**Background**

We survey rooms and plant rooms for building owners, and we build our own field equipment. Our technicians need a small pan-tilt 3D lidar scanner: a laser rangefinder, turned and tilted by motors, that sends a point cloud to a laptop. It stands on a table or shelf in the middle of a room. We need 50 a year.

**Goals**

- Measure light-coloured walls up to 7 m away.
- Cover the full circle, from 35° below the horizon to straight overhead.
- Points no more than 0.3° apart round the circle, and rings no more than 1.2° apart.
- One complete scan at that spacing within 15 minutes.
- Five scans a day, 200 days a year.
- Technicians can replace any motor, sensor or board with hand tools.

**Constraints**

- With the head turning, everything stays within 180 × 150 × 190 mm (height last).
- Mass at most 700 g.
- Supply: the USB-C chargers in our vans, which offer 12 V at 2 A. The scanner may draw 12 W. Data goes to the laptop by USB.
- People grab the head. With the base held, it must survive 50 N on the head from the side, the front or above.
- Use is indoors, dry, at 10 to 30 °C.
- Our workshop has a lathe, a small mill, 3D printers, a laser cutter, a folding press and an electronics bench. Outside suppliers do sheet metal, machining, moulding, casting, coating and circuit boards, and catalogue dealers deliver drive parts within days.

The designer's answer:

**What the scan asks of the axes**

1. **Speed follows from the rangefinder.** A TF-Luna reaches 8 m, reads 250 times a second and weighs about 5 g. At 0.25° a reading the head turns at 62.5°/s, or 5.76 s a turn. Rings 1° apart from −40° to 90° make 131 turns, or 12.6 minutes.

2. **The hand sets the strength.** The rangefinder loads nothing. A 50 N side push at the head's highest point acts 109 mm above the pan bearing, which gives 5.5 N·m.

**Turning without winding up the leads**

3. **Pan turns endlessly, through a slip ring.** Sweeping to and fro would save the ring, but it twists the leads 131 × 1,000 = 131,000 times a year. It also takes up the drive's backlash from opposite sides on alternate rings. A 12-way, 2 A capsule ring carries the tilt motor (4 ways), rangefinder (4), tilt switch (3) and a second ground.

4. **One large pan bearing.** A 6806 (30 × 42 × 7) leaves room for a 15 mm hole through the hub, so the largest plug, 13.9 × 4.5, passes already fitted. Two bearings on a longer spindle would rock less. A second one 25 mm lower pushes the slip ring and the legs down as far, and 167 mm of height becomes 192, over the limit. A closer pair would fit, but steady the head less.

**Steps fine enough for the points**

5. **Belts on both axes.** A bare 1.8° stepper is too coarse for either axis. Microsteps sag under friction: with an assumed 0.02 N·m of drag against 0.084 N·m of holding torque, the error is asin(0.24)/90° × 1.8° = 0.28°, a whole point. GT2 belts give exact full steps:
   - Pan: 20 to 144 teeth, 7.2:1, 0.25° a step.
   - Tilt: 25 to 45 teeth, 1.8:1, 1° a step.

6. **Two equal pancake steppers, NEMA 17, 23 mm long.** They hold 0.13 N·m at 0.7 A. I run them at 0.45 A to keep their cases cool on plastic, and count on 0.065 N·m.

| Axis | Needed | Available |
|---|---|---|
| Pan | 0.34 kg at 35 mm, up to speed in 0.1 s: 0.005; drag 0.02 (assumed) | 0.065 × 7.2 = 0.47 N·m |
| Tilt | 22 g at 10 mm: 0.002; lead loop 0.01 (assumed) | 0.065 × 1.8 = 0.12 N·m |

7. **The motors tension the belts.** The pan motor slides from 71.6 to 73.2 mm centres, the tilt motor 0.5 up and 1.5 down. That saves idlers, and most of the travel lies in the tightening direction because prints shrink and creep.

**A head that must survive a hand**

8. **Two uprights carry the yoke**, with the tilt motor low between them. The yoke's pivots are 4 mm shoulder screws. Each nut seats on the steel shoulder, so no plastic is squeezed and the pivots stay free.

9. **The uprights are the weak pieces.** If one upright takes the whole 50 N along the tilt axis, the lever down to the ribs is 30.6 mm. The arch for the motor's pulley leaves 17.3 mm of width, 4 mm thick: 50 × 30.6 / (17.3 × 4²/6) = 33 MPa. Beside the motor's bore, 52 mm below the pivot, the wall's two strips have a section modulus of about 77 mm³: 50 × 52 / 77 = 34 MPa. PLA breaks at about 50 MPa along its layers, so the uprights are printed lying on their outer face. The stress peaks at the edges of arch and bore aren't in these sums, and must be worked out before release.

10. **A third tilt bearing sits in the pulley's outer face.** Without it the left pivot would carry its load 12.2 mm from the upright's bore. With it the lever is 2.2 mm.

11. **Hard stops stand 4° past the scanned range**, which runs from −40° to 90°. A tooth on the right upright runs in a groove of the yoke. A hand pushing 20 mm from the axis puts 50 × 20 / 8.5 = 118 N on the tooth, about 20 MPa across its layers. The rib that joins it to the boss is only 2.07 mm wide and 7.1 mm deep there: 118 × 4.5 / (7.1 × 2.07²/6) = 105 MPa, twice PLA's strength, so it must be widened.

12. **Optical switches give home.** Tilt's flag darkens its switch from the horizon downwards, so the switch's state says which way to go. Pan simply turns on to its flag.

**Fifty a year, under 700 g**

13. **The structure is printed PLA.** Moulds for 15 shapes don't suit 50 sets a year. Milled aluminium would be stiffer, but the base plate and turntable are about 60 and 50 cm³. In aluminium they add 110 × 1.46 = 160 g to about 670 g, over the limit. Printing asks for flat bed faces, 45° undersides and melted-in inserts, and for machining where steel parts fit.

**Making**

- Base plate and bearing cap: printed, then the 42 mm seats are bored.
- Turntable: printed top down, so that its lower flange grows at 45°. The hub is faced and skimmed to its bearing, and the dowel holes are reamed.
- Uprights: printed solid, pivot and dowel holes reamed in one jig.
- Yoke and tilt pulley: printed solid, bearing bores reamed.
- Legs: printed on their side, so a knock bends them along the layers.
- Bottom plate, clamp, dog, flag, switch brackets and spacers: used as printed.
- Controller board: two-layer FR4, with plug-in driver and controller modules.
- Bought: motors, belts, metal pulleys, bearings, slip ring, rangefinder, switches, modules, fasteners.

**Assembly and leads**

1. Screw the legs to the base plate. Drop in the board's nuts, the pan bearing and its cap.
2. Screw the tilt motor to the left upright and the switch bracket to the right one. Fix both to the turntable on dowels.
3. Press the hub into the bearing, backing the inner ring, and screw on the clamp from below.
4. Lay the pan belt on. Raise the pan motor with its pinion 3.5 mm nearer the turntable, draw it out and screw it down.
5. Fit the bottom plate, whose three screws draw the cap down, then the slip ring and the pan switch.
6. Hook the yoke's pulley into its belt, raise the yoke and feed the pivots from inside. Only then fit the rangefinder, which would block them.
7. Tension the belts, hang the board, plug in and tie the leads. Each tie grips a rigid part, and the loop behind the yoke is the slack for tilting.

For service, the rangefinder comes off with two screws, the slip ring with three from below, and the driver and controller modules unplug. The pan motor drops out once the board is off; the tilt motor leaves with its upright, after rangefinder, yoke and motor pulley.

**Check against the brief**

- Reach 7 m: to be tested; the rangefinder is rated 8 m.
- Field from −35° to overhead, full circle: met, with −40° to 90° scanned. At −40° the base plate's far corner grazes the beam.
- Spacing 0.3° and 1.2°: met, 0.25° and 1°.
- Scan in 15 minutes: met, 12.6 minutes.
- Duty: to be tested; the slip ring makes 131,000 turns a year.
- Hand-tool service: met. The USB-C inlet is soldered, so it is replaced with its board.
- Size: met, about 155 × 125 × 167 mm, with the lead loops swept round and the yoke at its highest.
- Mass: to be tested; about 670 g if all prints are solid, and the leads come on top.
- Supply at 12 V: met by the trigger board, but the fuse, diode, 5 V converter and 3.3 V regulator behind it aren't in the model yet and must be added. The 12 W draw is to be tested.
- Data by USB: met, through the controller module's own socket.
- 50 N on the head: missed at the stop tooth until its rib is widened; the rest is to be tested. The uprights' arch and motor bore, the turntable's web round its hub and the stop tooth are the places to watch.
- 10 to 30 °C: to be tested; I expect motor cases below 45 °C.

These weak spots stay open; the buyer has yet to say whether they may stand:

- The beam is about 2° wide, so at 7 m it blurs detail under 0.24 m, however close the points lie; finer detail needs a narrower beam.
- One pan bearing lets the head rock by its internal play.
- Belts and wiring lie open to fingers; they need guards.
- PLA softens in a hot parked van; a scanner kept there needs ASA prints.
- The rangefinder runs only with the 12 V supply on.
- There is no stop button; stop is a command from the laptop until a switch is added to the 12 V line.

design.py (build123d, millimetres) builds the pieces and their assembly, and ends with product, the parts list, where each made piece names the folder of its shop programs. Its other words: bodies: what moves as one, the first standing still; joins: how the copies of a body hold; joints: a tree, each at 0 in the pose drawn; stops: copies that meet at the end of a range; couples: gears, screws, belts and cables; cables: drawn only; order: each copy with the way it comes from, and how far; show: about six seconds of the product at work; in_place: wound, tied or threaded where it sits; yearly: how many are made in a year; spec: the ratings, loads, sizes and flows of such a product; drives: what moves each axis; tools: tool points with their payload. Part 1 of 2:

FILE: design.py
"""A printed pan-tilt 3D lidar scanner with two belt-driven stepper axes."""
import functools
import math

from build123d import *


PAN_POSE = 27.5  # tilt axis from the plate's front edge
TILT_POSE = 15  # beam above the horizon
ELEVATION, OVERRUN = (-40, 90), 4  # the range that is scanned, and how far past it the stops stand
TILT_STOPS = (ELEVATION[0] - OVERRUN, ELEVATION[1] + OVERRUN)

# M3 fastenings: ISO 4762 screws, tightened to 0.15 N m on PLA; ISO 4032 nuts; heat-set inserts
M3, M3_CLEAR, M3_CBORE, M3_HEAD, M3_HEAD_H = 3, 3.4, 6.2, 5.5, 3
NUT_AF, NUT_H, NUT_POCKET = 5.5, 2.4, 5.8
INSERT_D, INSERT_L, INSERT_HOLE = 4, 4, 7
LEG_INSERT_L, LEG_INSERT_HOLE = 6, 9
LEAD_IN = 0.4
PRESS = 0.05  # interference of a steel part in or on machined PLA

# GT2 belts, 2 mm pitch, 6 wide
PITCH, BELT_W, BELT_BACK, BELT_LAND = 2, 6, 0.38, 0.254
BELT_TOOTH = [(-0.62, 0), (-0.46, 0.45), (-0.2, 0.7), (0.2, 0.7), (0.46, 0.45), (0.62, 0)]  # along the belt, depth
GROOVE_W, GROOVE_DEPTH = 1.4, 0.76
PINION_TEETH, TABLE_TEETH, PAN_BELT_TEETH, PAN_CENTRES = 20, 144, 165, 71.9
DRIVE_TEETH, PULLEY_TEETH, TILT_BELT_TEETH, TILT_CENTRES = 25, 45, 88, 52.6

# NEMA 17 pancake stepper
MOTOR_W, MOTOR_L, MOTOR_CORNER, MOTOR_HOLES, MOTOR_THREAD = 42, 23, 4, 31, 4.5
PILOT_D, PILOT_H, PILOT_SLOT = 22, 1.8, 22.4
SHAFT_D, SHAFT_L, SHAFT_FLAT, FLAT_L = 5, 22, 2, 15
STACK_AT, STACK_T, STACK_CORNER, STACK_TAB = 8, 4.5, 5.5, (28, 9)  # laminations between the end caps
STACK_SEAMS, STACK_PITCH, STACK_SEAM = 8, 1, 0.1
MOTOR_SOCKET_Z = -19
MOTOR_SCREWS = [(x * MOTOR_HOLES / 2, y * MOTOR_HOLES / 2) for x in (-1, 1) for y in (-1, 1)]
MOTOR_TORQUE = 0.13  # N m, holding, at 0.7 A

# Each motor slides in its holes to tension its belt: pan to 10 N a span, tilt to 5 N.
# Prints shrink and creep, so the holes' middle lies further out than the motor as drawn
PAN_TRAVEL, PAN_BIAS = 1.6, 0.5  # 0.3 in, 1.3 out
TILT_TRAVEL, TILT_BIAS = 2, 0.5  # 0.5 up, 1.5 down
PAN_PILOT_BORE, PAN_MOTOR_CBORE = PILOT_D + PAN_TRAVEL + 0.1, M3_HEAD + PAN_TRAVEL + 0.1

# Bought pulleys: flange diameter, hub diameter, hub length
PINION, DRIVE_PULLEY = (14.6, 12.6, 5.7), (18, 16, 7.2)
PULLEY_FACE, PULLEY_FLANGE, SET_SCREW_L = 7, 0.8, 4
PINION_TURN, DRIVE_TURN = 8.5 * 360 / PINION_TEETH, 180 + 6 * 360 / DRIVE_TEETH  # where their grooves meet the belts' teeth

# Base plate and legs
LEG_W, LEG_H, LEG_R, LEG_SOCKET = 10, 53, 1.2, 0.6
PLATE_T, PLATE_CBORE, LEG_CBORE, NUT_TRAP = 6, 3, 6.8, 3.6
PLATE_FRONT, PLATE_RIGHT, PLATE_LEFT, PLATE_NOSE, PLATE_REAR = -41, 28, -98, 17.5, 54
PLATE_OUTLINE = [(-63, 42, 9.6), (-79, 64.5, 9.3), (PLATE_LEFT, PLATE_NOSE, 10), (PLATE_LEFT, -PLATE_NOSE, 8), (-84, PLATE_FRONT, 9), (PLATE_RIGHT, PLATE_FRONT, 8),  # x, y, radius
                 (PLATE_RIGHT, PLATE_REAR, 9), (2, PLATE_REAR, 15), (-17, 68.5, 7)]
LEGS = [(-78, -31.4), (17.2, -31.4), (-76.5, 45), (17.2, 45)]
PLATE_TOP = LEG_H + PLATE_T

# Pan bearing 6806 and what holds it
PAN_BORE, PAN_OD, PAN_B, PAN_LIP = 30, 42, 7, 1.2
PAN_INNER_LAND, PAN_OUTER_LAND = 33, 39  # diameters that a shoulder may reach on each ring
CAP_GAP, CLAMP_GAP = 0.1, 0.05  # cap and clamp spring this far on their rings, and then seat on plate and hub, which take the screws' pull
CAP_D, CAP_T, CAP_CIRCLE, CAP_LUG, CAP_ANGLE, PEG_D, PEG_H, PEG_R = 49, 4, 27, 4.2, 70, 2.5, 2.4, 24.5
CLAMP_T, CLAMP_CIRCLE, CLAMP_SPIGOT = 3, 11.2, 1.6
HUB_BORE, CLAMP_BORE, CLAMP_SLOT = 15, 12.4, (17, 5)  # the slip ring's leads pass with their plugs on
CARRIER_D, CARRIER_T, CARRIER_BORE, CARRIER_RELIEF, CARRIER_LUG_T = 47.5, 9.6, 20, (35, 5.4), 4
EYE_R, EYE_ANGLE, EYE, EYE_WINDOW, EYE_BAR = 27.5, -25, (3, 9.4), (5.4, 2), 2  # carries the tie of the slip ring's lower leads
PAN_BEARING_Z = LEG_H + PAN_LIP
PLATE_SEAT = PLATE_T - PAN_LIP
CAP_SEAT = PAN_B - PLATE_SEAT - CAP_GAP

# Capsule slip ring of the SRC022 kind, 12 ways, and the dog that is glued on its round rotor
RING_D, RING_L, RING_FLANGE, RING_FLANGE_T, RING_CIRCLE, RING_HOLE = 22, 24, 44, 2.4, 17.5, 5.4
RING_SEAT = (RING_FLANGE + 0.4, 1.8)  # centres the flange
WASHER = (9, 3.2, 0.8)  # ISO 7093 M3
ROTOR_D, ROTOR_L = 7.8, 9
DOG_D, DOG_H, DOG_BORE, DOG_SEAT, DOG_NECK = 10.8, 6, 8, 5, 7
DOG_PLAY = 0.7  # all round in the clamp's slot, so that run-out puts no side load on the capsule
RING_Z = LEG_H - CARRIER_T

# Turntable
TABLE_D, TABLE_T, TABLE_GAP, TABLE_FLANGE, TABLE_FACE, TABLE_EDGE = 94, 9, 1, 0.8, 6.4, 0.6
TABLE_RECESS = (64, 4)  # clears the bearing cap
TABLE_TOP = PLATE_TOP + TABLE_GAP + TABLE_T
HUB_D, HUB_L, HUB_SHOULDER = PAN_BORE + PRESS, PAN_B - CLAMP_GAP, PAN_BEARING_Z + PAN_B - TABLE_TOP
PAN_BELT_Z = TABLE_TOP - TABLE_FLANGE - TABLE_FACE / 2

# Uprights: x along the tilt axis from the pan axis, z from the turntable's top
MOTOR_Z = 26.5
TILT_Z = MOTOR_Z + TILT_CENTRES
WALL_X, WALL_T, WEB_T, WALL_H, CHANNEL_W = 24, 5.5, 3, 48.5, 28
TOWER_X, TOWER_T, TOWER_R = 37.3, 4, 10.8
RIB_KNEE, RIB_ROOT, RAMP_Z, RAMP_TOE = 39.5, 33.5, 9, 40
ARCH_R, ARCH_Z, EDGE_R, RIB_CORNER, ROOT_R = 10.5, 41.5, 1, 3.5, 2
FOOT_R, FOOT_T, FOOT_WEB, FOOT_CIRCLE, FOOT_ANGLE, GUSSET = 43, 4, 1.4, 38.2, 44, (2.2, 3)
RAMP_SCREW = (34.5, 10)  # the foot's middle screws come straight down the belt's channel
SCREW_WAY, HEAD_ROOM = 6, 3.6  # to the motor's screws
BAR_BOSS = (7.2, 7.5)  # round the inserts of the switch bracket
DOWEL_D, DOWEL_L, DOWEL_PROUD, DOWEL_CIRCLE, DOWEL_ANGLE = 3, 8, 3, 37, 30  # ISO 2338, two under each foot
DOWEL_TIGHT, DOWEL_FREE, DOWEL_RELIEF = DOWEL_D - 0.02, DOWEL_D + 0.05, 1
TOWER_OUT = TOWER_X + TOWER_T

# Tilt pivots: 4 x 19 shoulder screws in F684 flanged bearings. The shoulder passes right through its upright, and the nut
# seats on the shoulder's end with thread lock and 0.6 N m, so nothing is clamped through PLA.
PIVOT_D, PIVOT_L, PIVOT_THREAD, PIVOT_HEAD = 4, 19, 8, (7, 3)
TILT_OD, TILT_B, TILT_FLANGE, TILT_LAND = 9, 4, (10.3, 1), 5.8
TILT_SEAT_D, FLANGE_SEAT = TILT_OD - PRESS, 11
BOSS_D, END_PLAY = 8, (0.2, 0.3)  # the uprights' bosses end this far from the left and the right bearing

# Yoke: x along the tilt axis, the beam toward -y
YOKE_X, YOKE_T = 25.5, 3
YOKE_FRONT, YOKE_BACK, YOKE_TOP, YOKE_BOTTOM, YOKE_RIB = -8.5, 13.5, 13, -14.5, 0.5
YOKE_BROW, YOKE_CORNER = (4, 6), (4, 8)  # bevels of the cheeks' top front and of the rear right corner
FIN_X, FIN_T, FIN_R, FIN_ROOT = 11, 1.6, 26.2, 19  # home flag
HOME, FIN_SPARE = 0, 3  # it darkens the switch from this elevation down to the lower stop, and a little further
RELIEF_X, RELIEF_BAR, RELIEF_SLOT = -13.5, 2.5, (3.2, 1.6)
CHEEK_BOSS, CHEEK_PAD = (8, 1.2), (6, 12)  # round the pulley's inserts, and round the right bearing
PIVOT_X = YOKE_X - YOKE_T
BEARING_OUT = PIVOT_X + TILT_B  # the cheeks' bearings stand 1 proud: the left one centres the pulley

# Tilt stops: a tooth behind the right upright's boss runs in a groove in the right cheek
TOOTH_R, TOOTH_ANGLE, TOOTH_HALF, TOOTH_TIP, TOOTH_CLEAR = (6.9, 10.1), -25, 15, 24.6, 0.5

# 45-tooth pulley, with a third bearing in its outer face that takes the belt's pull beside the upright
PULLEY_W, PULLEY_D, PULLEY_RIM, PULLEY_INNER = 11, (29.6, 32.5), 0.8, 1.6  # inner and outer flange
PULLEY_CIRCLE, PULLEY_ANGLE, PULLEY_CBORE = 9.6, 60, (6, 3.2)
PULLEY_OUT = YOKE_X + PULLEY_W
TILT_BELT_X = YOKE_X + PULLEY_INNER + PULLEY_FACE / 2

# TF-Luna rangefinder
LIDAR_W, LIDAR_H, LIDAR_DEPTH, LIDAR_TOP, LIDAR_R, LIDAR_BLOCK = 26, 18.5, 13.5, 8.7, 4, (17.5, 2.75, 8)
LIDAR_SOCKET, PLUG_PROUD = (9, 4, 3), 1.5
LENS_PITCH, LENS_D, LENS_WELL, LENS_DEPTH = 10.5, 8.2, 10, 2
EAR_PITCH, EAR_R, EAR_T, EAR_HOLE = 30.5, 2.25, 2, 2.2
LIDAR_POCKET, LIDAR_PLAY, EAR_BOSS = 1, 0.2, (9, 6, 1.5)
LIDAR_X, LIDAR_Y = -1.8, YOKE_BACK - YOKE_T + LIDAR_POCKET
M2, M2_INSERT_D, M2_INSERT_L = 2, 3, 3

# Slotted optical switch on its small board
SWITCH_BOARD, SWITCH_END, SWITCH_HOLES = (33, 10.5, 1.6), 12.5, 19
FORK_BASE, FORK_W, FORK_H, FORK_SLOT = (24.5, 6.3, 3.1), 12, 10.8, 3.1
SWITCH_SOCKET_X = 17.2
SWITCH_GRIP = SWITCH_BOARD[2] + FORK_BASE[2]

# Switch brackets and the pan flag
BAR_T, BAR_H, BAR_FRONT, BAR_CBORE = 5.5, 12, -21, 3.2
SEAT_T, SEAT_W, TILT_SEAT_R, TILT_SEAT_ANGLE = 4.4, 11, 33.4, 20
POST, POST_BARB, POST_KNEE = (3.5, 5), 1.2, 38  # hangs from the bar's rear end and holds the rangefinder's lead
PAN_SEAT_R, PAN_SEAT_ANGLE, PAN_FOOT_SCREWS = 62, 120, (56, 10.5)
PAN_FOOT, PAN_FOOT_SHIFT = (15, 37, 4), 3.5
PAN_NOTCH, PAN_TONGUE = (59.5, SEAT_W + 0.4), 1.6  # the switch's plug end hangs in a notch of the plate, below the lowest beam
FLAG_Z, FLAG_T, FLAG_W, FLAG_ROOT, FLAG_TIP, FLAG_BOSS, FLAG_SCREWS = 2.6, 1.6, 8, 47.5, 55, (18, 9), 9

# Controller board, parts downward
BOARD_T, BOARD_SPACER, BOARD_SPACER_D = 1.6, 7.4, 6
BOARD_LEFT, BOARD_FRONT, BOARD_TAB, BOARD_RIGHT, BOARD_REAR, BOARD_NOTCH = -50, -35, -11.5, 10, 51, 24.5
BOARD_HOLES, BOARD_HOLE_D = [(-42, -31), (-15.5, -31), (-45.5, 45.5), (5.5, 46.5)], 3.2
DRIVERS, CONTROLLER, TRIGGER = [(-40, -16), (-40, 7.5)], (-29.5, 40.5), (-9.5, 41)
PAN_PLUG, RING_PLUG, HOME_PLUG = (-31, -30.5), (-34.5, 24.5), (-46, 35)
HEADER_PITCH, SOCKET_H, HEADER_H = 2.54, 8.5, 2.5
DRIVER_SIZE, DRIVER_ROWS, DRIVER_PINS, SINK = (15.2, 20.3, 1.6), 12.7, 8, (9, 9, 12)
CONTROLLER_SIZE, CONTROLLER_ROWS, CONTROLLER_PINS = (17.8, 21, 1.2), 15.24, 7
TRIGGER_SIZE, USB_C = (11, 20, 1.6), (8.9, 7.3, 3.2)
INLET_TIE_Y, INLET_SLOT = 47.4, (3.9, 1.4)  # a tie through two slots holds the trigger board's socket down
PH_PITCH, PH_W, PH_H, PH_WALL, PH_PLUG_H = 2, 4.5, 6, 0.5, 8  # JST PH
PIN, CONTACT_GRIP = 0.64, 0.04
BOARD_Z = LEG_H - BOARD_SPACER

# Sleeves and ties
SLEEVE, THIN_SLEEVE, WIRE, TIE_CORNER = 10, 7, 1.3, 0.1
LARGE_TIE, SMALL_TIE = (4.8, 1.2, (7.5, 5.5, 7.5)), (2.5, 1, (4.5, 3.6, 4.5))  # width, thickness, head
TIED_PAIR = [(-2.5, 0, SLEEVE / 2), (3.5, 0, THIN_SLEEVE / 2)]  # two sleeves, pressed together
LOOP_TIE = (WALL_X - POST[0] - SLEEVE / 2, 31.5, 26)
YOKE_BUNDLE = (YOKE_BACK - YOKE_T / 2, YOKE_BOTTOM - THIN_SLEEVE / 2)  # y and z of the sleeve under the yoke's back wall
FRONT_BUNDLE, REAR_BUNDLE, FRONT_TIE_Z, REAR_TIE_Z = (18.5, -18.5), (20, 15.5), 22, 27

UP = (Align.CENTER, Align.CENTER, Align.MIN)
DOWN = (Align.CENTER, Align.CENTER, Align.MAX)
FLIP = Rot(180, 0, 0)


def polar(radius, angle):
    return radius * math.cos(math.radians(angle)), radius * math.sin(math.radians(angle))


def pitch_radius(teeth):
    return teeth * PITCH / (2 * math.pi)


def nearest(shapes, point):
    return shapes.sort_by_distance(point)[0]


CAP_SCREWS = [polar(CAP_CIRCLE, CAP_ANGLE + 120 * k) for k in range(3)]
CLAMP_SCREWS = [polar(CLAMP_CIRCLE, 90 + 120 * k) for k in range(3)]
RING_SCREWS = [polar(RING_CIRCLE, 120 * k) for k in range(3)]
PEG = polar(PEG_R, CAP_ANGLE + 14)
FOOT_SCREWS = [polar(FOOT_CIRCLE, -FOOT_ANGLE), (RAMP_SCREW[0], -RAMP_SCREW[1]), RAMP_SCREW, polar(FOOT_CIRCLE, FOOT_ANGLE)]
FOOT_DOWELS = [polar(DOWEL_CIRCLE, side * DOWEL_ANGLE) for side in (-1, 1)]
TABLE_DOWELS = [(side * x, y) for side in (-1, 1) for x, y in FOOT_DOWELS]
FLAG_HOLES = [(side * FLAG_SCREWS / 2, FOOT_CIRCLE) for side in (-1, 1)]
TABLE_INSERTS = [(side * x, y) for side in (-1, 1) for x, y in FOOT_SCREWS] + FLAG_HOLES
PULLEY_SCREWS = [polar(PULLEY_CIRCLE, side * PULLEY_ANGLE) for side in (-1, 1)]  # y and z of the yoke
LOW_SCREWS, BAR_SCREWS = ([(y, MOTOR_Z + z) for y, z in MOTOR_SCREWS if side * z > 0] for side in (-1, 1))
PAN_FOOT_HOLES = [(PAN_FOOT_SCREWS[0], side * PAN_FOOT_SCREWS[1]) for side in (-1, 1)]
SWITCH_SCREWS = [(side * SWITCH_HOLES / 2, 0) for side in (-1, 1)]
EARS = [(side * EAR_PITCH / 2, 0) for side in (-1, 1)]

# Where the two optical switches lie: board's back on the seat, fork toward the flag
TILT_SEAT = Plane((FIN_X, polar(TILT_SEAT_R, -TILT_SEAT_ANGLE)[0], TILT_Z + polar(TILT_SEAT_R, -TILT_SEAT_ANGLE)[1]), (1, 0, 0), (0, *polar(-1, -TILT_SEAT_ANGLE)))
PAN_SEAT = Plane((PAN_SEAT_R, 0, TABLE_TOP + FLAG_Z - PLATE_TOP), (0, 0, -1), (-1, 0, 0))


def outline(corners):
    """A polygon from corners (x, y) or (x, y, radius)."""
    with BuildSketch() as shape:
        with BuildLine():
            Polyline(*[c[:2] for c in corners], close=True)
        make_face()
        for x, y, radius in (c for c in corners if len(c) == 3):
            fillet(nearest(shape.vertices(), (x, y, 0)), radius)
    face = shape.sketch.face()
    return face if face.normal_at().Z > 0 else -face


def toothed(teeth, start=0):
    """The section of a GT2 pulley, with a round groove at the angle start."""
    tip, step = pitch_radius(teeth) - BELT_LAND, 360 / teeth
    mouth = math.degrees(GROOVE_W / 2 / tip)
    arcs = []
    for a in (start + k * step for k in range(teeth)):
        arcs.append(Edge.make_three_point_arc(polar(tip, a - mouth), polar(tip - GROOVE_DEPTH, a), polar(tip, a + mouth)))
        arcs.append(Edge.make_three_point_arc(polar(tip, a + mouth), polar(tip, a + step / 2), polar(tip, a + step - mouth)))
    return Face(Wire(arcs))


def turned(profile):
    """A solid of revolution about z, from corners (radius, z)."""
    with BuildPart() as body:
        with BuildSketch(Plane.XZ):
            add(outline(profile))
        revolve(axis=Axis.Z)
    return body.part


# ---------------------------------------------------------------- base

def make_base_plate():
    with BuildPart() as plate:
        with BuildSketch():
            add(outline(PLATE_OUTLINE))
        extrude(amount=PLATE_T)
        chamfer(plate.faces().sort_by(Axis.Z)[-1].edges(), LEAD_IN)
        with Locations((-PAN_CENTRES - PAN_BIAS, 0, PLATE_T)):  # NEMA 17 face
            Hole(PAN_PILOT_BORE / 2)
            with Locations(*MOTOR_SCREWS):
                Hole(PAN_MOTOR_CBORE / 2, PLATE_CBORE)
        with BuildSketch():  # slots under the motor screws' heads, and the pan switch's notch
            with Locations(*[(x - PAN_CENTRES - PAN_BIAS, y) for x, y in MOTOR_SCREWS]):
                SlotCenterToCenter(PAN_TRAVEL, M3_CLEAR)
            with Locations(Rot(0, 0, PAN_SEAT_ANGLE) * Pos(PAN_NOTCH[0], 0)):
                Rectangle(PAN_FOOT[0], PAN_NOTCH[1], align=(Align.MIN, Align.CENTER))
        extrude(amount=PLATE_T, mode=Mode.SUBTRACT)
        with Locations((0, 0, PLATE_T)):
            CounterBoreHole(PAN_OUTER_LAND / 2, PAN_OD / 2, PLATE_SEAT)  # seat of the 6806
            with Locations(*LEGS):
                CounterBoreHole(M3_CLEAR / 2, LEG_CBORE / 2, PLATE_CBORE)
            with Locations(*CAP_SCREWS, *BOARD_HOLES):
                Hole(M3_CLEAR / 2)
            with Locations(PEG):  # clocks the bearing cap
                Hole(PEG_D / 2 + 0.15, PEG_H + 0.6)
            with Locations(Rot(0, 0, PAN_SEAT_ANGLE)):  # inserts of the pan switch bracket
                with Locations(*PAN_FOOT_HOLES):
                    Hole(INSERT_D / 2)
        chamfer([e for e in plate.edges().filter_by(GeomType.CIRCLE) if (abs(e.radius - PAN_OD / 2) < 0.01 and e.arc_center.Z > PAN_LIP + 1) or (abs(e.radius - PAN_PILOT_BORE / 2) < 0.01 and e.arc_center.Z < 1)], LEAD_IN)
        with BuildSketch(Plane.XY.offset(PLATE_T)):  # traps for the board's nuts
            with Locations(*BOARD_HOLES):
                RegularPolygon(NUT_POCKET / 2, 6, major_radius=False, rotation=30)
        extrude(amount=-NUT_TRAP, mode=Mode.SUBTRACT)
        with BuildSketch():  # sockets that keep the legs square
            with Locations(*LEGS):
                RectangleRounded(LEG_W + 0.4, LEG_W + 0.4, LEG_R)
        extrude(amount=LEG_SOCKET, mode=Mode.SUBTRACT)
    return plate.part


def make_leg():
    with BuildPart() as leg:
        with BuildSketch():
            RectangleRounded(LEG_W, LEG_W, LEG_R)
        extrude(amount=LEG_H + LEG_SOCKET)
        chamfer(leg.edges().group_by(Axis.Z)[0] + leg.edges().group_by(Axis.Z)[-1], LEAD_IN)
        with Locations((0, 0, LEG_H + LEG_SOCKET)):  # for an insert
            Hole(INSERT_D / 2, LEG_INSERT_HOLE)
    return leg.part


def make_bearing_cap():
    """Holds the pan bearing's outer ring down"""
    seat = PAN_OD / 2
    with BuildPart() as cap:
        with BuildSketch():
            Circle(CAP_D / 2)
            with Locations(*CAP_SCREWS):
                Circle(CAP_LUG)
            with Locations(PEG):
                Circle(PEG_D)
        extrude(amount=CAP_T)
        add(turned([(0, 0), (seat + LEAD_IN, 0), (seat, LEAD_IN), (seat, CAP_SEAT), (PAN_OUTER_LAND / 2, CAP_SEAT), (PAN_OUTER_LAND / 2, CAP_T), (0, CAP_T)]), mode=Mode.SUBTRACT)
        with Locations(*CAP_SCREWS):
            Hole(INSERT_D / 2)
        with Locations(PEG):
            Cylinder(PEG_D / 2, PEG_H, align=DOWN)
        chamfer(cap.edges().group_by(Axis.Z)[0], LEAD_IN)
    return cap.part


def make_bottom_plate():
    """Carries the slip ring under the pan bearing"""
    with BuildPart() as carrier:
        add(turned([(CARRIER_RELIEF[0] / 2, 0), (CARRIER_D / 2, 0), (CARRIER_D / 2, -CARRIER_T - RING_SEAT[1]),
                    (RING_SEAT[0] / 2 + LEAD_IN, -CARRIER_T - RING_SEAT[1]), (RING_SEAT[0] / 2, LEAD_IN - CARRIER_T - RING_SEAT[1]), (RING_SEAT[0] / 2, -CARRIER_T),
                    (CARRIER_BORE / 2, -CARRIER_T), (CARRIER_BORE / 2, -CARRIER_RELIEF[1]), (CARRIER_RELIEF[0] / 2, -CARRIER_RELIEF[1])]))
        with BuildSketch():  # lugs under the cap's screws
            with PolarLocations(CAP_CIRCLE - CAP_LUG / 2, len(CAP_SCREWS), CAP_ANGLE):
                SlotCenterToCenter(CAP_LUG, 2 * CAP_LUG)
        extrude(amount=-CARRIER_LUG_T)
        with Locations(*CAP_SCREWS):
            Hole(M3_CLEAR / 2)
        with Locations(*RING_SCREWS):
            Hole(INSERT_D / 2, CARRIER_T)
        with Locations(Rot(0, 0, EYE_ANGLE)):  # the eye and its web
            with Locations((EYE_R, 0)):
                Box(*EYE, CARRIER_T + EYE_WINDOW[1] + EYE_BAR, align=DOWN)
                Box(EYE_R - RING_SEAT[0] / 2, EYE[1], CARRIER_T, align=(Align.MAX, Align.CENTER, Align.MAX))
            with Locations((EYE_R, 0, -CARRIER_T)):
                Box(EYE[0], *EYE_WINDOW, align=DOWN, mode=Mode.SUBTRACT)
    return carrier.part


def make_pan_switch_bracket():
    """Stands behind the turntable, with a tongue in the plate's notch; x points away from the pan axis"""
    back, top = PAN_SEAT_R + SEAT_T, PAN_SEAT.origin.Z + SWITCH_END + 0.5
    with BuildPart() as bracket:
        with BuildSketch():
            with Locations((back - PAN_FOOT[0] / 2, PAN_FOOT_SHIFT)):
                RectangleRounded(*PAN_FOOT[:2], EDGE_R)
            with Locations((PAN_SEAT_R, 0)):  # room for the switch
                Rectangle(PAN_FOOT[0], PAN_NOTCH[1], align=(Align.MAX, Align.CENTER), mode=Mode.SUBTRACT)
            with Locations(*PAN_FOOT_HOLES):
                Circle(M3_CLEAR / 2, mode=Mode.SUBTRACT)
        extrude(amount=PAN_FOOT[2])
        with BuildSketch(Plane.YZ.offset(PAN_SEAT_R)):
            add(outline([(-SEAT_W, 0), (SEAT_W, 0), (SEAT_W, PAN_FOOT[2]), (SEAT_W / 2, top, 2), (-SEAT_W / 2, top, 2), (-SEAT_W, PAN_FOOT[2])]))
            Rectangle(SEAT_W, 2 * PAN_TONGUE)
        extrude(amount=SEAT_T)
        with Locations(PAN_SEAT):
            with Locations(*SWITCH_SCREWS):
                Hole(INSERT_D / 2, SEAT_T)
    return bracket.part


def make_controller_board():
    """The bare board, parts side up: its y is the base's -y."""
    corners = [(BOARD_LEFT, BOARD_FRONT, 1), (BOARD_TAB, BOARD_FRONT, 1), (BOARD_TAB, -BOARD_NOTCH, 1), (-BOARD_NOTCH, BOARD_TAB, 4), (-BOARD_NOTCH, -BOARD_TAB, 4),
               (BOARD_TAB, BOARD_NOTCH, 4), (BOARD_RIGHT, BOARD_NOTCH + 2, 1), (BOARD_RIGHT, BOARD_REAR, 1), (BOARD_LEFT, BOARD_REAR, 3)]
    with BuildPart() as board:
        with BuildSketch():
            add(outline([(x, -y, r) for x, y, r in corners]))
            with Locations(*[(x, -y) for x, y in BOARD_HOLES]):
                Circle(BOARD_HOLE_D / 2, mode=Mode.SUBTRACT)
            with Locations((TRIGGER[0], -INLET_TIE_Y)):
                with GridLocations(TRIGGER_SIZE[0] + INLET_SLOT[1], 0, 2, 1):
                    SlotOverall(*INLET_SLOT, rotation=90, mode=Mode.SUBTRACT)
        extrude(amount=BOARD_T)
    return board.part


def make_board_spacer():
    with BuildPart() as spacer:
        Cylinder(BOARD_SPACER_D / 2, BOARD_SPACER, align=UP)
        Hole(M3_CLEAR / 2)
    return spacer.part


# ---------------------------------------------------------------- turret

def make_turntable():
    """The 144-tooth GT2 wheel; its top is z = 0."""
    tip, rim = pitch_radius(TABLE_TEETH) - BELT_LAND, TABLE_D / 2
    low = -TABLE_FLANGE - TABLE_FACE
    hub, shoulder, end = HUB_D / 2, HUB_SHOULDER, HUB_SHOULDER - HUB_L
    roof = TABLE_RECESS[1] - TABLE_T
    with BuildPart() as table:
        with BuildSketch(Plane.XZ):  # flanges and core
            add(outline([(0, 0), (rim, 0), (rim, -TABLE_FLANGE), (tip - 2, -TABLE_FLANGE), (tip - 2, low), (tip + 0.1, low), (rim, TABLE_EDGE - TABLE_T), (rim, -TABLE_T),
                         (TABLE_RECESS[0] / 2, -TABLE_T), (TABLE_RECESS[0] / 2, roof), (PAN_INNER_LAND / 2, roof), (PAN_INNER_LAND / 2, shoulder),
                         (hub, shoulder), (hub, end + LEAD_IN), (hub - LEAD_IN, end), (0, end)]))
        revolve(axis=Axis.Z)
        CounterSinkHole(HUB_BORE / 2, HUB_BORE / 2 + 1, counter_sink_angle=80)
        with Locations(*[(x, y, end) for x, y in CLAMP_SCREWS]):
            Cylinder(INSERT_D / 2, INSERT_HOLE, align=UP, mode=Mode.SUBTRACT)
        with Locations(*TABLE_INSERTS):
            Hole(INSERT_D / 2, INSERT_HOLE - 1)
        with Locations(*TABLE_DOWELS):
            CounterSinkHole(DOWEL_TIGHT / 2, DOWEL_TIGHT / 2 + LEAD_IN, DOWEL_L - DOWEL_PROUD + DOWEL_RELIEF, 90)
        teeth = Face(toothed(TABLE_TEETH).outer_wire(), [Wire.make_circle(tip - 3)])
        extrude(Pos(0, 0, low) * teeth, amount=TABLE_FACE, dir=(0, 0, 1))
    return table.part


def make_hub_clamp():
    """Keeps the pan bearing's inner ring on the hub, and its slot drives the slip ring's dog"""
    with BuildPart() as clamp:
        Cylinder(PAN_INNER_LAND / 2, CLAMP_T, align=DOWN)
        Cylinder(HUB_BORE / 2 - 0.15, CLAMP_SPIGOT, align=UP)
        chamfer(clamp.edges().group_by(Axis.Z)[-1], LEAD_IN)
        with BuildSketch():
            Circle(CLAMP_BORE / 2)
            Rectangle(*CLAMP_SLOT)
        extrude(amount=CLAMP_T, both=True, mode=Mode.SUBTRACT)
        chamfer(clamp.faces().sort_by(Axis.Z)[0].edges(), LEAD_IN)
        with Locations(*CLAMP_SCREWS):
            Hole(M3_CLEAR / 2)
    return clamp.part


def make_drive_dog():
    """Sits on the slip ring's rotor, whose end is z = 0; its two lugs lie loosely in the hub clamp's slot"""
    with BuildPart() as dog:
        with BuildSketch(Plane.XY.offset(-DOG_SEAT)):
            Circle(DOG_D / 2)
            Rectangle(*[size - 2 * DOG_PLAY for size in CLAMP_SLOT])
        extrude(amount=DOG_H)
        chamfer(dog.edges().group_by(Axis.Z)[-1], LEAD_IN)
        Hole(DOG_NECK / 2)
        add(turned([(0, 0), (DOG_BORE / 2, 0), (DOG_BORE / 2, LEAD_IN - DOG_SEAT), (DOG_BORE / 2 + LEAD_IN, -DOG_SEAT), (0, -DOG_SEAT)]), mode=Mode.SUBTRACT)
    return dog.part


def make_turret_projection():
    """The pan home flag"""
    top = FLAG_Z + FLAG_T / 2
    with BuildPart() as flag:
        with BuildSketch():
            with Locations((0, FOOT_CIRCLE)):
                SlotOverall(*FLAG_BOSS)
                Rectangle(FLAG_W, FLAG_ROOT - FOOT_CIRCLE, align=(Align.CENTER, Align.MIN))
        extrude(amount=top)
        with Locations((0, FOOT_CIRCLE, FLAG_Z)):
            Box(FLAG_W, FLAG_TIP - FOOT_CIRCLE, FLAG_T, align=(Align.CENTER, Align.MIN, Align.CENTER))
        with Locations(*FLAG_HOLES):
            Hole(M3_CLEAR / 2)
    return flag.part


def screw_ways(screws):
    """For screws of the tilt motor: slots in the web, room for the heads to slide, and a straight way in from outside."""
    with BuildPart() as ways:
        for start, length, width in ((WALL_X, WEB_T, M3_CLEAR), (WALL_X + WEB_T, HEAD_ROOM, M3_CBORE)):
            with BuildSketch(Plane.YZ.offset(start)):
                with Locations(*[(y, z - TILT_BIAS) for y, z in screws]):
                    SlotCenterToCenter(TILT_TRAVEL, width, rotation=90)
            extrude(amount=length)
        with BuildSketch(Plane.YZ.offset(WALL_X + WEB_T)):
            with Locations(*screws):
                Circle(SCREW_WAY / 2)
        extrude(amount=TOWER_OUT - WALL_X)
    return ways.part


def about_tilt_axis(profile, start=0, sweep=360):
    """Corners (radius, x) turned about the x axis, from the angle start toward z."""
    with BuildPart() as body:
        with BuildSketch(Plane((0, 0, 0), (0, *polar(1, start)), (0, *polar(1, start - 90)))):
            add(outline(profile))
        revolve(axis=Axis.X, revolution_arc=sweep)
    return body.part


def pivot_boss(end):
    """Reaches from an upright's top plate to x = end; its nose is as narrow as a bearing's inner ring."""
    root = min(BOSS_D / 2, TILT_LAND / 2 + TOWER_X - end)
    return about_tilt_axis([(0, end), (TILT_LAND / 2, end), (root, end + root - TILT_LAND / 2), (root, TOWER_X + 1), (0, TOWER_X + 1)])


def pivot_bore(end):
    """H7 for the 4 h8 shoulder, with a lead-in at x = end."""
    return about_tilt_axis([(0, end), (PIVOT_D / 2 + 0.3, end), (PIVOT_D / 2, end + 0.3), (PIVOT_D / 2, TOWER_OUT), (0, TOWER_OUT)])


@functools.cache
def upright():
    """Foot, motor wall, two ribs and the arched top plate; the belt runs between wall and plate."""
    half, face = MOTOR_W / 2, WALL_X + WALL_T
    shoulder = half - MOTOR_CORNER - 0.5
    ear = FOOT_R - FOOT_CIRCLE
    rise = TILT_Z - WALL_H
    crown = polar(TOWER_R, math.degrees(math.acos(TOWER_R / math.hypot(shoulder, rise)) - math.atan2(rise, shoulder)))  # where the flanks meet the round top
    with BuildPart() as tower:
        with BuildSketch(Plane.YZ.offset(TOWER_X)):
            with BuildLine():
                ThreePointArc((-crown[0], TILT_Z + crown[1]), (0, TILT_Z + TOWER_R), (crown[0], TILT_Z + crown[1]))
                Polyline((crown[0], TILT_Z + crown[1]), (shoulder, WALL_H), (shoulder, ARCH_Z), (-shoulder, ARCH_Z), (-shoulder, WALL_H), (-crown[0], TILT_Z + crown[1]))
            make_face()
        extrude(amount=TOWER_T)
        chamfer([e for e in tower.edges() if e.center().Z > WALL_H + 1 and e.bounding_box().size.Z > 1], EDGE_R / 2)
    with BuildPart() as foot:
        with BuildSketch():  # it follows the turntable's rim
            Circle(FOOT_R)
            add(outline([(WALL_X, -FOOT_SCREWS[-1][1] + 3), FOOT_SCREWS[0], polar(2 * FOOT_R, -FOOT_ANGLE), polar(2 * FOOT_R, FOOT_ANGLE), FOOT_SCREWS[-1], (WALL_X, FOOT_SCREWS[-1][1] - 3)]), mode=Mode.INTERSECT)
            with Locations(FOOT_SCREWS[0], FOOT_SCREWS[-1]):
                Circle(ear - 0.1)
            Rectangle(2 * TOWER_OUT, 2 * FOOT_R, mode=Mode.INTERSECT)  # flush with the top plate, to lie on the printer's bed
        extrude(amount=FOOT_T)
    with BuildPart() as part:
        with BuildSketch(Plane.XZ):  # wall and ribs, from the side
            add(outline([(WALL_X, 0), (RAMP_TOE, 0), (RAMP_TOE, FOOT_T), (face, RAMP_Z, 9), (face, RIB_ROOT, 8), (TOWER_OUT, RIB_KNEE, 5), (TOWER_OUT, WALL_H), (WALL_X, WALL_H)]))
        extrude(amount=half, both=True)
        chamfer(part.edges().filter_by(Axis.X).group_by(Axis.Z)[-1], MOTOR_CORNER)
        fillet([e for e in part.edges() if abs(abs(e.center().Y) - half) < 0.01 and e.center().X > face - 0.1 and FOOT_T < e.center().Z < RIB_KNEE + 4], EDGE_R)
        with BuildSketch():  # the ribs' outer corners, from above
            add(outline([(WALL_X - 1, -half - 0.1), (TOWER_OUT + 0.1, -half - 0.1, RIB_CORNER), (TOWER_OUT + 0.1, half + 0.1, RIB_CORNER), (WALL_X - 1, half + 0.1)]))
        extrude(amount=WALL_H, mode=Mode.INTERSECT)
        with Locations((WALL_X + WEB_T, 0, MOTOR_Z)):  # the belt's channel
            Box(TOWER_X - WALL_X - WEB_T, CHANNEL_W, WALL_H, align=(Align.MIN, Align.CENTER, Align.MIN), mode=Mode.SUBTRACT)
        with BuildSketch(Plane.YZ.offset(WALL_X)):  # gussets from wall to foot
            add(outline([(-half - GUSSET[0], 0), (half + GUSSET[0], 0), (half + GUSSET[0], FOOT_T), (half, FOOT_T + GUSSET[1]), (-half, FOOT_T + GUSSET[1]), (-half - GUSSET[0], FOOT_T)]))
        gusset = extrude(amount=RAMP_TOE - WALL_X, mode=Mode.PRIVATE)
        with BuildSketch(Plane.XZ):
            add(outline([(WALL_X, 0), (RAMP_TOE, 0), (RAMP_TOE, FOOT_T), (face, RAMP_Z), (WALL_X, RAMP_Z)]))
        add(gusset & extrude(amount=MOTOR_W, both=True, mode=Mode.PRIVATE))
        add(turned([(FOOT_R, 0), (2 * FOOT_R, 0), (2 * FOOT_R, RAMP_Z + FOOT_T), (FOOT_R, RAMP_Z + FOOT_T)]), mode=Mode.SUBTRACT)
        add([foot.part, tower.part])
        with BuildSketch(Plane.XZ.offset(CHANNEL_W / 2), Plane.XZ.offset(EDGE_R - shoulder)):  # blends from the ribs up to the top plate
            with Locations((TOWER_X, WALL_H)):
                Rectangle(ROOT_R, ROOT_R, align=(Align.MAX, Align.MIN))
            with Locations((TOWER_X - ROOT_R, WALL_H + ROOT_R)):
                Circle(ROOT_R, mode=Mode.SUBTRACT)
        extrude(amount=shoulder - EDGE_R - CHANNEL_W / 2)
        with BuildSketch(Plane.YZ.offset(face)):  # the arch
            with Locations((0, (ARCH_Z + MOTOR_Z) / 2)):
                SlotCenterToCenter(ARCH_Z - MOTOR_Z, 2 * ARCH_R, rotation=90)
        extrude(amount=TOWER_OUT - face, mode=Mode.SUBTRACT)
        with BuildSketch(Plane.YZ.offset(WALL_X)):  # NEMA 17 face
            with Locations((0, MOTOR_Z - TILT_BIAS)):
                SlotCenterToCenter(TILT_TRAVEL, PILOT_SLOT, rotation=90)
        extrude(amount=TOWER_X - WALL_X, mode=Mode.SUBTRACT)
        add(screw_ways(LOW_SCREWS), mode=Mode.SUBTRACT)
        with Locations(*[(x, y, RAMP_Z + FOOT_T) for x, y in FOOT_SCREWS]):
            CounterBoreHole(M3_CLEAR / 2, M3_CBORE / 2, RAMP_Z + FOOT_T - FOOT_WEB, RAMP_Z + FOOT_T)
        with Locations(*[Pos(x, y) * FLIP for x, y in FOOT_DOWELS]):
            CounterSinkHole(DOWEL_FREE / 2, DOWEL_FREE / 2 + LEAD_IN, DOWEL_PROUD + DOWEL_RELIEF, 90)
    return part.part


def make_left_upright():
    end = PULLEY_OUT + END_PLAY[0]
    with BuildPart() as left:
        add(upright())
        add(screw_ways(BAR_SCREWS), mode=Mode.SUBTRACT)  # through the ribs
        with Locations((0, 0, TILT_Z)):
            add(pivot_boss(end))
            add(pivot_bore(end), mode=Mode.SUBTRACT)
    return left.part


def make_right_upright():
    end, (inner, outer), root = BEARING_OUT + END_PLAY[1], TOOTH_R, BEARING_OUT + TOOTH_CLEAR + END_PLAY[1]
    with BuildPart() as right:
        add(upright())
        with Locations(Plane((WALL_X, 0, 0), (0, -1, 0), (-1, 0, 0))):  # inserts of the switch bracket
            with Locations(*BAR_SCREWS):
                Cylinder(BAR_BOSS[0] / 2, BAR_BOSS[1], align=DOWN)
                Hole(INSERT_D / 2, BAR_BOSS[1] - 1)
        with Locations((0, 0, TILT_Z)):
            add(pivot_boss(end))
            add(about_tilt_axis([(inner, TOOTH_TIP), (outer, TOOTH_TIP), (outer, root + 1), (TILT_LAND / 2, root + 1 + outer - TILT_LAND / 2), (TILT_LAND / 2, root), (inner, root)],
                                TOOTH_ANGLE - TOOTH_HALF, 2 * TOOTH_HALF))  # the stop tooth on its rib
            add(pivot_bore(end), mode=Mode.SUBTRACT)
    return right.part


def make_tilt_switch_bracket():
    """A bar on the right upright that rises behind the yoke to the switch's seat."""
    low, high = BAR_SCREWS[0][1] - BAR_H / 2 - 0.5, BAR_SCREWS[0][1] + BAR_H / 2 - 0.5
    seat = [TILT_SEAT.from_local_coords((0, y, z)) for y, z in ((-SEAT_W / 2, -SEAT_T), (SEAT_W / 2, -SEAT_T), (SEAT_W / 2, 0), (-SEAT_W / 2, 0))]
    seat = [(p.Y, p.Z, 1) if p.Z > TILT_SEAT.origin.Z else (p.Y, p.Z) for p in seat]
    front, rear, tip = LOOP_TIE[1] - POST[1] / 2, LOOP_TIE[1] + POST[1] / 2, LOOP_TIE[2] - LARGE_TIE[0] / 2 - 2.2
    with BuildPart() as bracket:
        with BuildSketch(Plane.YZ.offset(WALL_X)):
            add(outline([(BAR_FRONT, low, 4), (19, low, 6), *seat, (22, high), (BAR_FRONT, high, 5.5)]))
        extrude(amount=-BAR_T)
        with BuildSketch(Plane.YZ.offset(WALL_X)):  # the seat
            add(outline(seat))
        extrude(amount=FIN_X - SWITCH_END - 1 - WALL_X)
        with BuildSketch(Plane.YZ.offset(WALL_X)):  # the post, with a barb under the tie
            add(outline([(22, high - 3), (front, POST_KNEE, 3), (front, tip), (rear + POST_BARB, tip), (rear + POST_BARB, tip + 2), (rear, tip + 2), (rear, seat[0][1] + 2), seat[-1]]))
        extrude(amount=-POST[0])
        with Locations(Plane((WALL_X - BAR_T, 0, 0), (0, -1, 0), (-1, 0, 0))):
            with Locations(*BAR_SCREWS):
                CounterBoreHole(M3_CLEAR / 2, M3_CBORE / 2, BAR_CBORE, BAR_T)
        with Locations(TILT_SEAT):
            with Locations(*SWITCH_SCREWS):
                Hole(INSERT_D / 2, SEAT_T)
    return bracket.part


# ---------------------------------------------------------------- yoke

def lidar_ears():
    """The TF-Luna's two ears, seen along its beam."""
    with BuildSketch() as ears:
        for side in (-1, 1):
            add(outline([(side * (LIDAR_W / 2 - 1), -5), (side * EAR_PITCH / 2, -EAR_R + 0.2), (side * EAR_PITCH / 2, EAR_R - 0.2), (side * (LIDAR_W / 2 - 1), 5)]))
        with Locations(*EARS):
            Circle(EAR_R)
    return ears.sketch


def make_yoke():
    inner, wall = YOKE_X - YOKE_T, YOKE_BACK - YOKE_T
    edge, tail = HOME - TILT_SEAT_ANGLE, TILT_STOPS[0] - FIN_SPARE - TILT_SEAT_ANGLE  # of the flag
    low, high = TOOTH_ANGLE - TOOTH_HALF + TILT_STOPS[0], TOOTH_ANGLE + TOOTH_HALF + TILT_STOPS[1]  # ends of the stop groove
    groove = TOOTH_R[0] - TOOTH_CLEAR, TOOTH_R[1] + TOOTH_CLEAR
    with BuildPart() as yoke:
        with BuildSketch(Plane.XY.offset(YOKE_BOTTOM)):
            add(outline([(-YOKE_X, YOKE_FRONT), (YOKE_X, YOKE_FRONT), (YOKE_X, YOKE_BACK - YOKE_CORNER[1], 3), (YOKE_X - YOKE_CORNER[0], YOKE_BACK, 2), (-YOKE_X, YOKE_BACK)]))
        extrude(amount=YOKE_TOP - YOKE_BOTTOM)
        with BuildSketch(Plane.YZ):  # the cheeks' outline
            add(outline([(YOKE_FRONT, YOKE_BOTTOM, 2.5), (YOKE_BACK, YOKE_BOTTOM), (YOKE_BACK, YOKE_TOP), (YOKE_FRONT + YOKE_BROW[0], YOKE_TOP, 2), (YOKE_FRONT, YOKE_TOP - YOKE_BROW[1], 8)]))
        extrude(amount=YOKE_X, both=True, mode=Mode.INTERSECT)
        with BuildSketch(Plane.XY.offset(YOKE_BOTTOM)):  # room for the rangefinder
            add(outline([(-inner, YOKE_FRONT), (inner, YOKE_FRONT), (inner, wall - 4), (inner - 2.5, wall), (-inner, wall)]))
        extrude(amount=YOKE_TOP - YOKE_BOTTOM - YOKE_T, mode=Mode.SUBTRACT)
        with BuildSketch(Plane.XY.offset(YOKE_TOP)):  # front of the top rib
            add(outline([(-inner, YOKE_FRONT), (inner, YOKE_FRONT), (inner, YOKE_RIB, 4), (-inner, YOKE_RIB, 4)]))
        extrude(amount=-YOKE_T, mode=Mode.SUBTRACT)
        fillet([e for e in yoke.edges() if abs(e.center().X) > inner - 0.01 and e.bounding_box().size.X < 0.01 and e.center().Y < YOKE_FRONT + YOKE_BROW[0] and e.center().Z < YOKE_TOP - 1], EDGE_R)
        with BuildSketch(Plane.YZ.offset(FIN_X)):  # home flag
            add(outline([(wall, YOKE_BOTTOM), polar(FIN_ROOT, tail), polar(2 * FIN_R, tail), polar(2 * FIN_R, edge), polar(YOKE_BACK, edge)]))
            Circle(FIN_R, mode=Mode.INTERSECT)
        extrude(amount=FIN_T / 2, both=True)
        with Locations(Plane((-YOKE_X, 0, 0), (0, 1, 0), (-1, 0, 0))):  # inserts of the pulley
            with Locations(*PULLEY_SCREWS):
                Cylinder(CHEEK_BOSS[0] / 2, YOKE_T + CHEEK_BOSS[1], align=DOWN)
                Hole(INSERT_D / 2, YOKE_T + CHEEK_BOSS[1] + 1)
        with BuildSketch(Plane.YZ.offset(BEARING_OUT)):  # pad round the right bearing, and the stop groove in it
            Ellipse(*CHEEK_PAD)
        extrude(amount=-YOKE_T)
        add(about_tilt_axis([(groove[0], TOOTH_TIP - TOOTH_CLEAR), (groove[1], TOOTH_TIP - TOOTH_CLEAR), (groove[1], BEARING_OUT), (groove[0], BEARING_OUT)], low, high - low), mode=Mode.SUBTRACT)
        with Locations(*[Plane((side * inner, 0, 0), z_dir=(-side, 0, 0)) for side in (-1, 1)]):  # seats of the F684 bearings
            CounterBoreHole(TILT_SEAT_D / 2, FLANGE_SEAT / 2, TILT_FLANGE[1], TILT_B + 1)
        with BuildSketch(Plane((LIDAR_X, LIDAR_Y, 0), (1, 0, 0), (0, -1, 0))):  # pocket for the TF-Luna's back
            add(lidar_ears())
            with Locations((0, LIDAR_TOP - LIDAR_H / 2)):
                RectangleRounded(LIDAR_W, LIDAR_H, LIDAR_R)
            with Locations((0, LIDAR_TOP - LIDAR_H)):
                Rectangle(LIDAR_BLOCK[0], 2 * LIDAR_BLOCK[1])
            offset(amount=LIDAR_PLAY)
        extrude(amount=LIDAR_POCKET, mode=Mode.SUBTRACT)
        with Locations(Plane((LIDAR_X, YOKE_BACK, 0), (1, 0, 0), (0, 1, 0))):  # inserts for its ears
            with Locations(*EARS):
                Cone(EAR_BOSS[0] / 2, EAR_BOSS[1] / 2, EAR_BOSS[2], align=UP)
                Cylinder(M2_INSERT_D / 2, 2 * YOKE_T, mode=Mode.SUBTRACT)
        with Locations((RELIEF_X, YOKE_BACK - YOKE_T / 2, YOKE_BOTTOM + RELIEF_BAR)):  # slot for the tie that relieves the plug
            Box(RELIEF_SLOT[0], YOKE_T, RELIEF_SLOT[1], align=UP, mode=Mode.SUBTRACT)
    return yoke.part


def make_tilt_pulley():
    """The 45-tooth GT2 wheel; z = 0 lies on the yoke's cheek."""
    tip, (inner, rim) = pitch_radius(PULLEY_TEETH) - BELT_LAND + 0.1, (d / 2 for d in PULLEY_D)
    outer = PULLEY_INNER + PULLEY_FACE
    with BuildPart() as pulley:
        extrude(Pos(0, 0, PULLEY_INNER) * toothed(PULLEY_TEETH, -90 - TILT_POSE), amount=PULLEY_FACE)
        add([turned([(0, 0), (inner, 0), (inner, PULLEY_RIM), (tip, PULLEY_INNER), (0, PULLEY_INNER)]),
             turned([(0, outer), (tip, outer), (rim, PULLEY_W - PULLEY_RIM), (rim, PULLEY_W), (0, PULLEY_W)])])
        with Locations((0, 0, PULLEY_W)):  # one bore fits over the cheek's bearing and holds the outer one
            CounterBoreHole(TILT_SEAT_D / 2, FLANGE_SEAT / 2, TILT_FLANGE[1])
            with Locations(*PULLEY_SCREWS):
                CounterBoreHole(M3_CLEAR / 2, PULLEY_CBORE[0] / 2, PULLEY_CBORE[1])
        chamfer([e for e in pulley.edges().filter_by(GeomType.CIRCLE) if abs(e.radius - TILT_SEAT_D / 2) < 0.01 and e.arc_center.Z < 1], 0.3)
    return pulley.part


# ---------------------------------------------------------------- bought drive parts

def motor_section(corner):
    with BuildSketch() as section:
        Rectangle(MOTOR_W, MOTOR_W)
        chamfer(section.vertices(), corner)
        fillet(section.vertices(), 1)
    return section.sketch


def motor_stack():
    with BuildPart() as stator:
        with BuildSketch(Plane.XY.offset(-STACK_AT)):
            add(motor_section(STACK_CORNER))
        extrude(amount=-STACK_T)
        with Locations((0, 0, -STACK_AT - STACK_T / 2)):
            Box(MOTOR_W, *STACK_TAB)
            Box(STACK_TAB[0], MOTOR_W, STACK_TAB[1])
    return stator.part


def make_motor_stator():
    with BuildPart() as stator:
        add(motor_stack())
        with BuildSketch(*[Plane.XY.offset((k - (STACK_SEAMS - 1) / 2) * STACK_PITCH - STACK_AT - STACK_T / 2) for k in range(STACK_SEAMS)]):
            Rectangle(MOTOR_W + 1, MOTOR_W - 1)
            add(offset(motor_section(STACK_CORNER), -STACK_SEAM, mode=Mode.PRIVATE), mode=Mode.SUBTRACT)
        extrude(amount=STACK_SEAM / 2, both=True, mode=Mode.SUBTRACT)
    return stator.part

def make_motor_caps():
    with BuildPart() as caps:
        extrude(motor_section(MOTOR_CORNER), amount=-MOTOR_L)
        chamfer(caps.edges().group_by(Axis.Z)[0] + caps.edges().group_by(Axis.Z)[-1], 0.3)
        with Locations((0, 0, -STACK_AT)):
            Box(MOTOR_W, MOTOR_W, STACK_T, align=DOWN, mode=Mode.SUBTRACT)
        add(motor_stack(), mode=Mode.SUBTRACT)
        Cylinder(PILOT_D / 2, PILOT_H, align=UP)
        with Locations((0, 0, PILOT_H)):
            CounterBoreHole(SHAFT_D / 2 + 0.05, SHAFT_D * 0.9, 0.6, PILOT_H + 5)
        with Locations(*MOTOR_SCREWS):
            Hole(M3 / 2, MOTOR_THREAD)
        with Locations(*[(x, y, -MOTOR_L) for x, y in MOTOR_SCREWS], (0, 0, -MOTOR_L)):  # case screws and rear bearing
            Cylinder(2.8, 1.2, align=UP, mode=Mode.SUBTRACT)
    return caps.part


def make_motor_shaft():
    with BuildPart() as shaft:
        with Locations((0, 0, SHAFT_L)):
            Cylinder(SHAFT_D / 2, SHAFT_L + 4.9, align=DOWN)
        chamfer(shaft.edges().group_by(Axis.Z)[-1], 0.3)
        with Locations((SHAFT_FLAT, 0, SHAFT_L)):
            Box(SHAFT_D, SHAFT_D, FLAT_L, align=(Align.MIN, Align.CENTER, Align.MAX), mode=Mode.SUBTRACT)
    return shaft.part


def set_screw_z(size):
    return PULLEY_FACE / 2 + PULLEY_FLANGE + size[2] / 2


def motor_pulley(teeth, size):
    """z = 0 is the middle of the teeth; the hub is above, with set screws toward +x and -y."""
    flange, hub, hub_l = size
    with BuildPart() as pulley:
        extrude(Pos(0, 0, -PULLEY_FACE / 2) * toothed(teeth), amount=PULLEY_FACE)
        with Locations(*[(0, 0, side * (PULLEY_FACE + PULLEY_FLANGE) / 2) for side in (-1, 1)]):
            Cylinder(flange / 2, PULLEY_FLANGE)
        with Locations((0, 0, set_screw_z(size))):
            Cylinder(hub / 2, hub_l)
        Hole(SHAFT_D / 2)
        chamfer(pulley.edges().group_by(Axis.Z)[-1], 0.3)
        for way in ((1, 0, 0), (0, -1, 0)):
            with Locations(Plane((0, 0, set_screw_z(size)), z_dir=way)):
                Cylinder(M3 / 2, hub, align=UP, mode=Mode.SUBTRACT)
    return pulley.part


def make_pan_pinion():
    return motor_pulley(PINION_TEETH, PINION)


def make_motor_pulley():
    return motor_pulley(DRIVE_TEETH, DRIVE_PULLEY)


def belt(large, small, centres, teeth):
    """An endless belt round a large wheel at the origin and a small one at x = centres."""
    r1, r2 = pitch_radius(large), pitch_radius(small)
    lean = math.asin((r1 - r2) / centres)
    wrap, run = r1 * (math.pi / 2 + lean), centres * math.cos(lean)
    half = wrap + run + r2 * (math.pi / 2 - lean)

    def point(s, out):  # s along the pitch line from the far side of the large wheel
        s = (s + half) % (2 * half) - half
        side, s = math.copysign(1, s), abs(s)
        if s < wrap:
            return -(r1 + out) * math.cos(s / r1), side * (r1 + out) * math.sin(s / r1)
        if s < wrap + run:
            return (r1 + out) * math.sin(lean) + (s - wrap) * math.cos(lean), side * ((r1 + out) * math.cos(lean) - (s - wrap) * math.sin(lean))
        return centres + (r2 + out) * math.cos((half - s) / r2), side * (r2 + out) * math.sin((half - s) / r2)

    back = [point(s, BELT_BACK) for s in (-wrap, 0, wrap, wrap + run, half, -wrap - run)]
    inside = [point(k * 2 * half / teeth + along, -BELT_LAND - depth) for k in range(teeth) for along, depth in BELT_TOOTH]
    with BuildLine() as smooth:
        ThreePointArc(*back[:3])
        Line(back[2], back[3])
        ThreePointArc(*back[3:])
        Line(back[5], back[0])
    with BuildPart() as loop:
        extrude(Pos(0, 0, -BELT_W / 2) * Face(smooth.wire(), [Wire.make_polygon(inside)]), amount=BELT_W, dir=(0, 0, 1))
    return loop.part


def make_pan_belt():
    return belt(TABLE_TEETH, PINION_TEETH, PAN_CENTRES, PAN_BELT_TEETH)


def make_tilt_belt():
    return belt(PULLEY_TEETH, DRIVE_TEETH, TILT_CENTRES, TILT_BELT_TEETH)


def make_pan_bearing_outer():
    land, seal = PAN_OUTER_LAND / 2 - 0.2, PAN_INNER_LAND / 2 + 0.25
    return turned([(land, 0), (PAN_OD / 2, 0, 0.3), (PAN_OD / 2, PAN_B, 0.3), (land, PAN_B), (land, PAN_B - 0.4), (seal, PAN_B - 0.4), (seal, 0.4), (land, 0.4)])


def make_pan_bearing_inner():
    land = PAN_INNER_LAND / 2 + 0.2
    return turned([(PAN_BORE / 2, 0, 0.3), (land, 0), (land, PAN_B), (PAN_BORE / 2, PAN_B, 0.3)])


def make_tilt_bearing_outer():
    land, shield = TILT_OD / 2 - 0.6, TILT_LAND / 2 + 0.05
    return turned([(land, 0), (TILT_FLANGE[0] / 2, 0), (TILT_FLANGE[0] / 2, TILT_FLANGE[1]), (TILT_OD / 2, TILT_FLANGE[1]), (TILT_OD / 2, TILT_B - 0.2), (TILT_OD / 2 - 0.2, TILT_B), (land, TILT_B),
                   (land, TILT_B - 0.4), (shield, TILT_B - 0.4), (shield, 0.4), (land, 0.4)])


def make_tilt_bearing_inner():
    return turned([(PIVOT_D / 2, 0), (TILT_LAND / 2, 0), (TILT_LAND / 2, TILT_B), (PIVOT_D / 2, TILT_B)])


# ---------------------------------------------------------------- bought electrics

def make_rangefinder():
    """TF-Luna: its back on z = 0, the beam along +z, the lenses on y = 0."""
    with BuildPart() as lidar:
        with BuildSketch():
            with Locations((0, LIDAR_TOP - LIDAR_H / 2)):
                RectangleRounded(LIDAR_W, LIDAR_H, LIDAR_R)
        extrude(amount=LIDAR_DEPTH)
        fillet(lidar.edges().group_by(Axis.Z)[-1], 1)
        with BuildSketch():
            add(lidar_ears())
            with Locations(*EARS):
                Circle(EAR_HOLE / 2, mode=Mode.SUBTRACT)
        extrude(amount=EAR_T)
        with Locations((0, LIDAR_TOP - LIDAR_H, 0)):  # connector block and its socket
            Box(*LIDAR_BLOCK, align=(Align.CENTER, Align.MAX, Align.MIN))
        with Locations((0, LIDAR_TOP - LIDAR_H - LIDAR_BLOCK[1], LIDAR_BLOCK[2] / 2)):
            Box(*LIDAR_SOCKET, align=(Align.CENTER, Align.MIN, Align.CENTER), mode=Mode.SUBTRACT)
        with Locations(*[(side * LENS_PITCH / 2, 0, LIDAR_DEPTH) for side in (-1, 1)]):
            CounterSinkHole(LENS_D / 2, LENS_WELL / 2, LENS_DEPTH + 1, 80)
    return lidar.part


def make_rangefinder_lens():
    with BuildPart() as lens:
        with BuildSketch(Plane.XZ):
            with BuildLine():
                Polyline((0, LENS_DEPTH), (0, 0), (LENS_D / 2, 0), (LENS_D / 2, 0.6))
                TangentArc((0, LENS_DEPTH), (LENS_D / 2, 0.6), tangent=(1, 0))
            make_face()
        revolve(axis=Axis.Z)
    return lens.part


def make_rangefinder_plug():
    with BuildPart() as plug:
        Box(LIDAR_SOCKET[0] + CONTACT_GRIP, LIDAR_SOCKET[1] + PLUG_PROUD, LIDAR_SOCKET[2] + CONTACT_GRIP, align=(Align.CENTER, Align.MAX, Align.CENTER))
    return plug.part


def make_slip_ring_stator():
    with BuildPart() as stator:
        Cylinder(RING_FLANGE / 2, RING_FLANGE_T, align=DOWN)
        Cylinder(RING_D / 2, RING_L, align=DOWN)
        fillet(stator.edges().group_by(Axis.Z)[0], 1)
        Hole(ROTOR_D / 2 + 0.05, RING_L - 4)
        with Locations(*RING_SCREWS):
            Hole(RING_HOLE / 2)
    return stator.part


def make_slip_ring_rotor():
    with BuildPart() as rotor:
        with Locations((0, 0, ROTOR_L)):
            Cylinder(ROTOR_D / 2, ROTOR_L + RING_L - 4.1, align=DOWN)
            chamfer(rotor.edges().group_by(Axis.Z)[-1], 0.3)
    return rotor.part


def make_optical_switch():
    with BuildPart() as switch:
        with Locations((-SWITCH_END, 0)):
            Box(*SWITCH_BOARD, align=(Align.MIN, Align.CENTER, Align.MIN))
        with Locations((0, 0, SWITCH_BOARD[2])):
            Box(*FORK_BASE, align=UP)
            Box(FORK_W, FORK_BASE[1], FORK_H, align=UP)
        with Locations((0, 0, SWITCH_GRIP)):
            Box(FORK_SLOT, FORK_BASE[1], FORK_H, align=UP, mode=Mode.SUBTRACT)
            with Locations(*SWITCH_SCREWS):
                Hole(M3_CLEAR / 2)
    return switch.part


def ph_length(ways):
    return (ways - 1) * PH_PITCH + 3.9


def ph_socket(ways):
    with BuildPart() as socket:
        Box(ph_length(ways), PH_W, PH_H, align=UP)
        with Locations((0, 0, 1.5)):
            Box(ph_length(ways) - 2 * PH_WALL, PH_W - 2 * PH_WALL, PH_H, align=UP, mode=Mode.SUBTRACT)
        with Locations((0, -PH_W / 2, 2.5)):  # keyway
            Box(ph_length(ways) - 5, 2 * PH_WALL, PH_H, align=UP, mode=Mode.SUBTRACT)
    return socket.part


def ph_plug(ways):
    with BuildPart() as plug:
        with Locations((0, 0, 1.5)):
            Box(ph_length(ways) - 2 * PH_WALL + CONTACT_GRIP, PH_W - 2 * PH_WALL + CONTACT_GRIP, PH_H - 1.5, align=UP)
        with Locations((0, PH_WALL - PH_W / 2, 3)):  # key
            Box(ph_length(ways) - 5.2, 2 * PH_WALL, PH_H - 3, align=UP)
        with Locations((0, 0, PH_H)):
            Box(ph_length(ways), PH_W, PH_PLUG_H - PH_H, align=UP)
    return plug.part
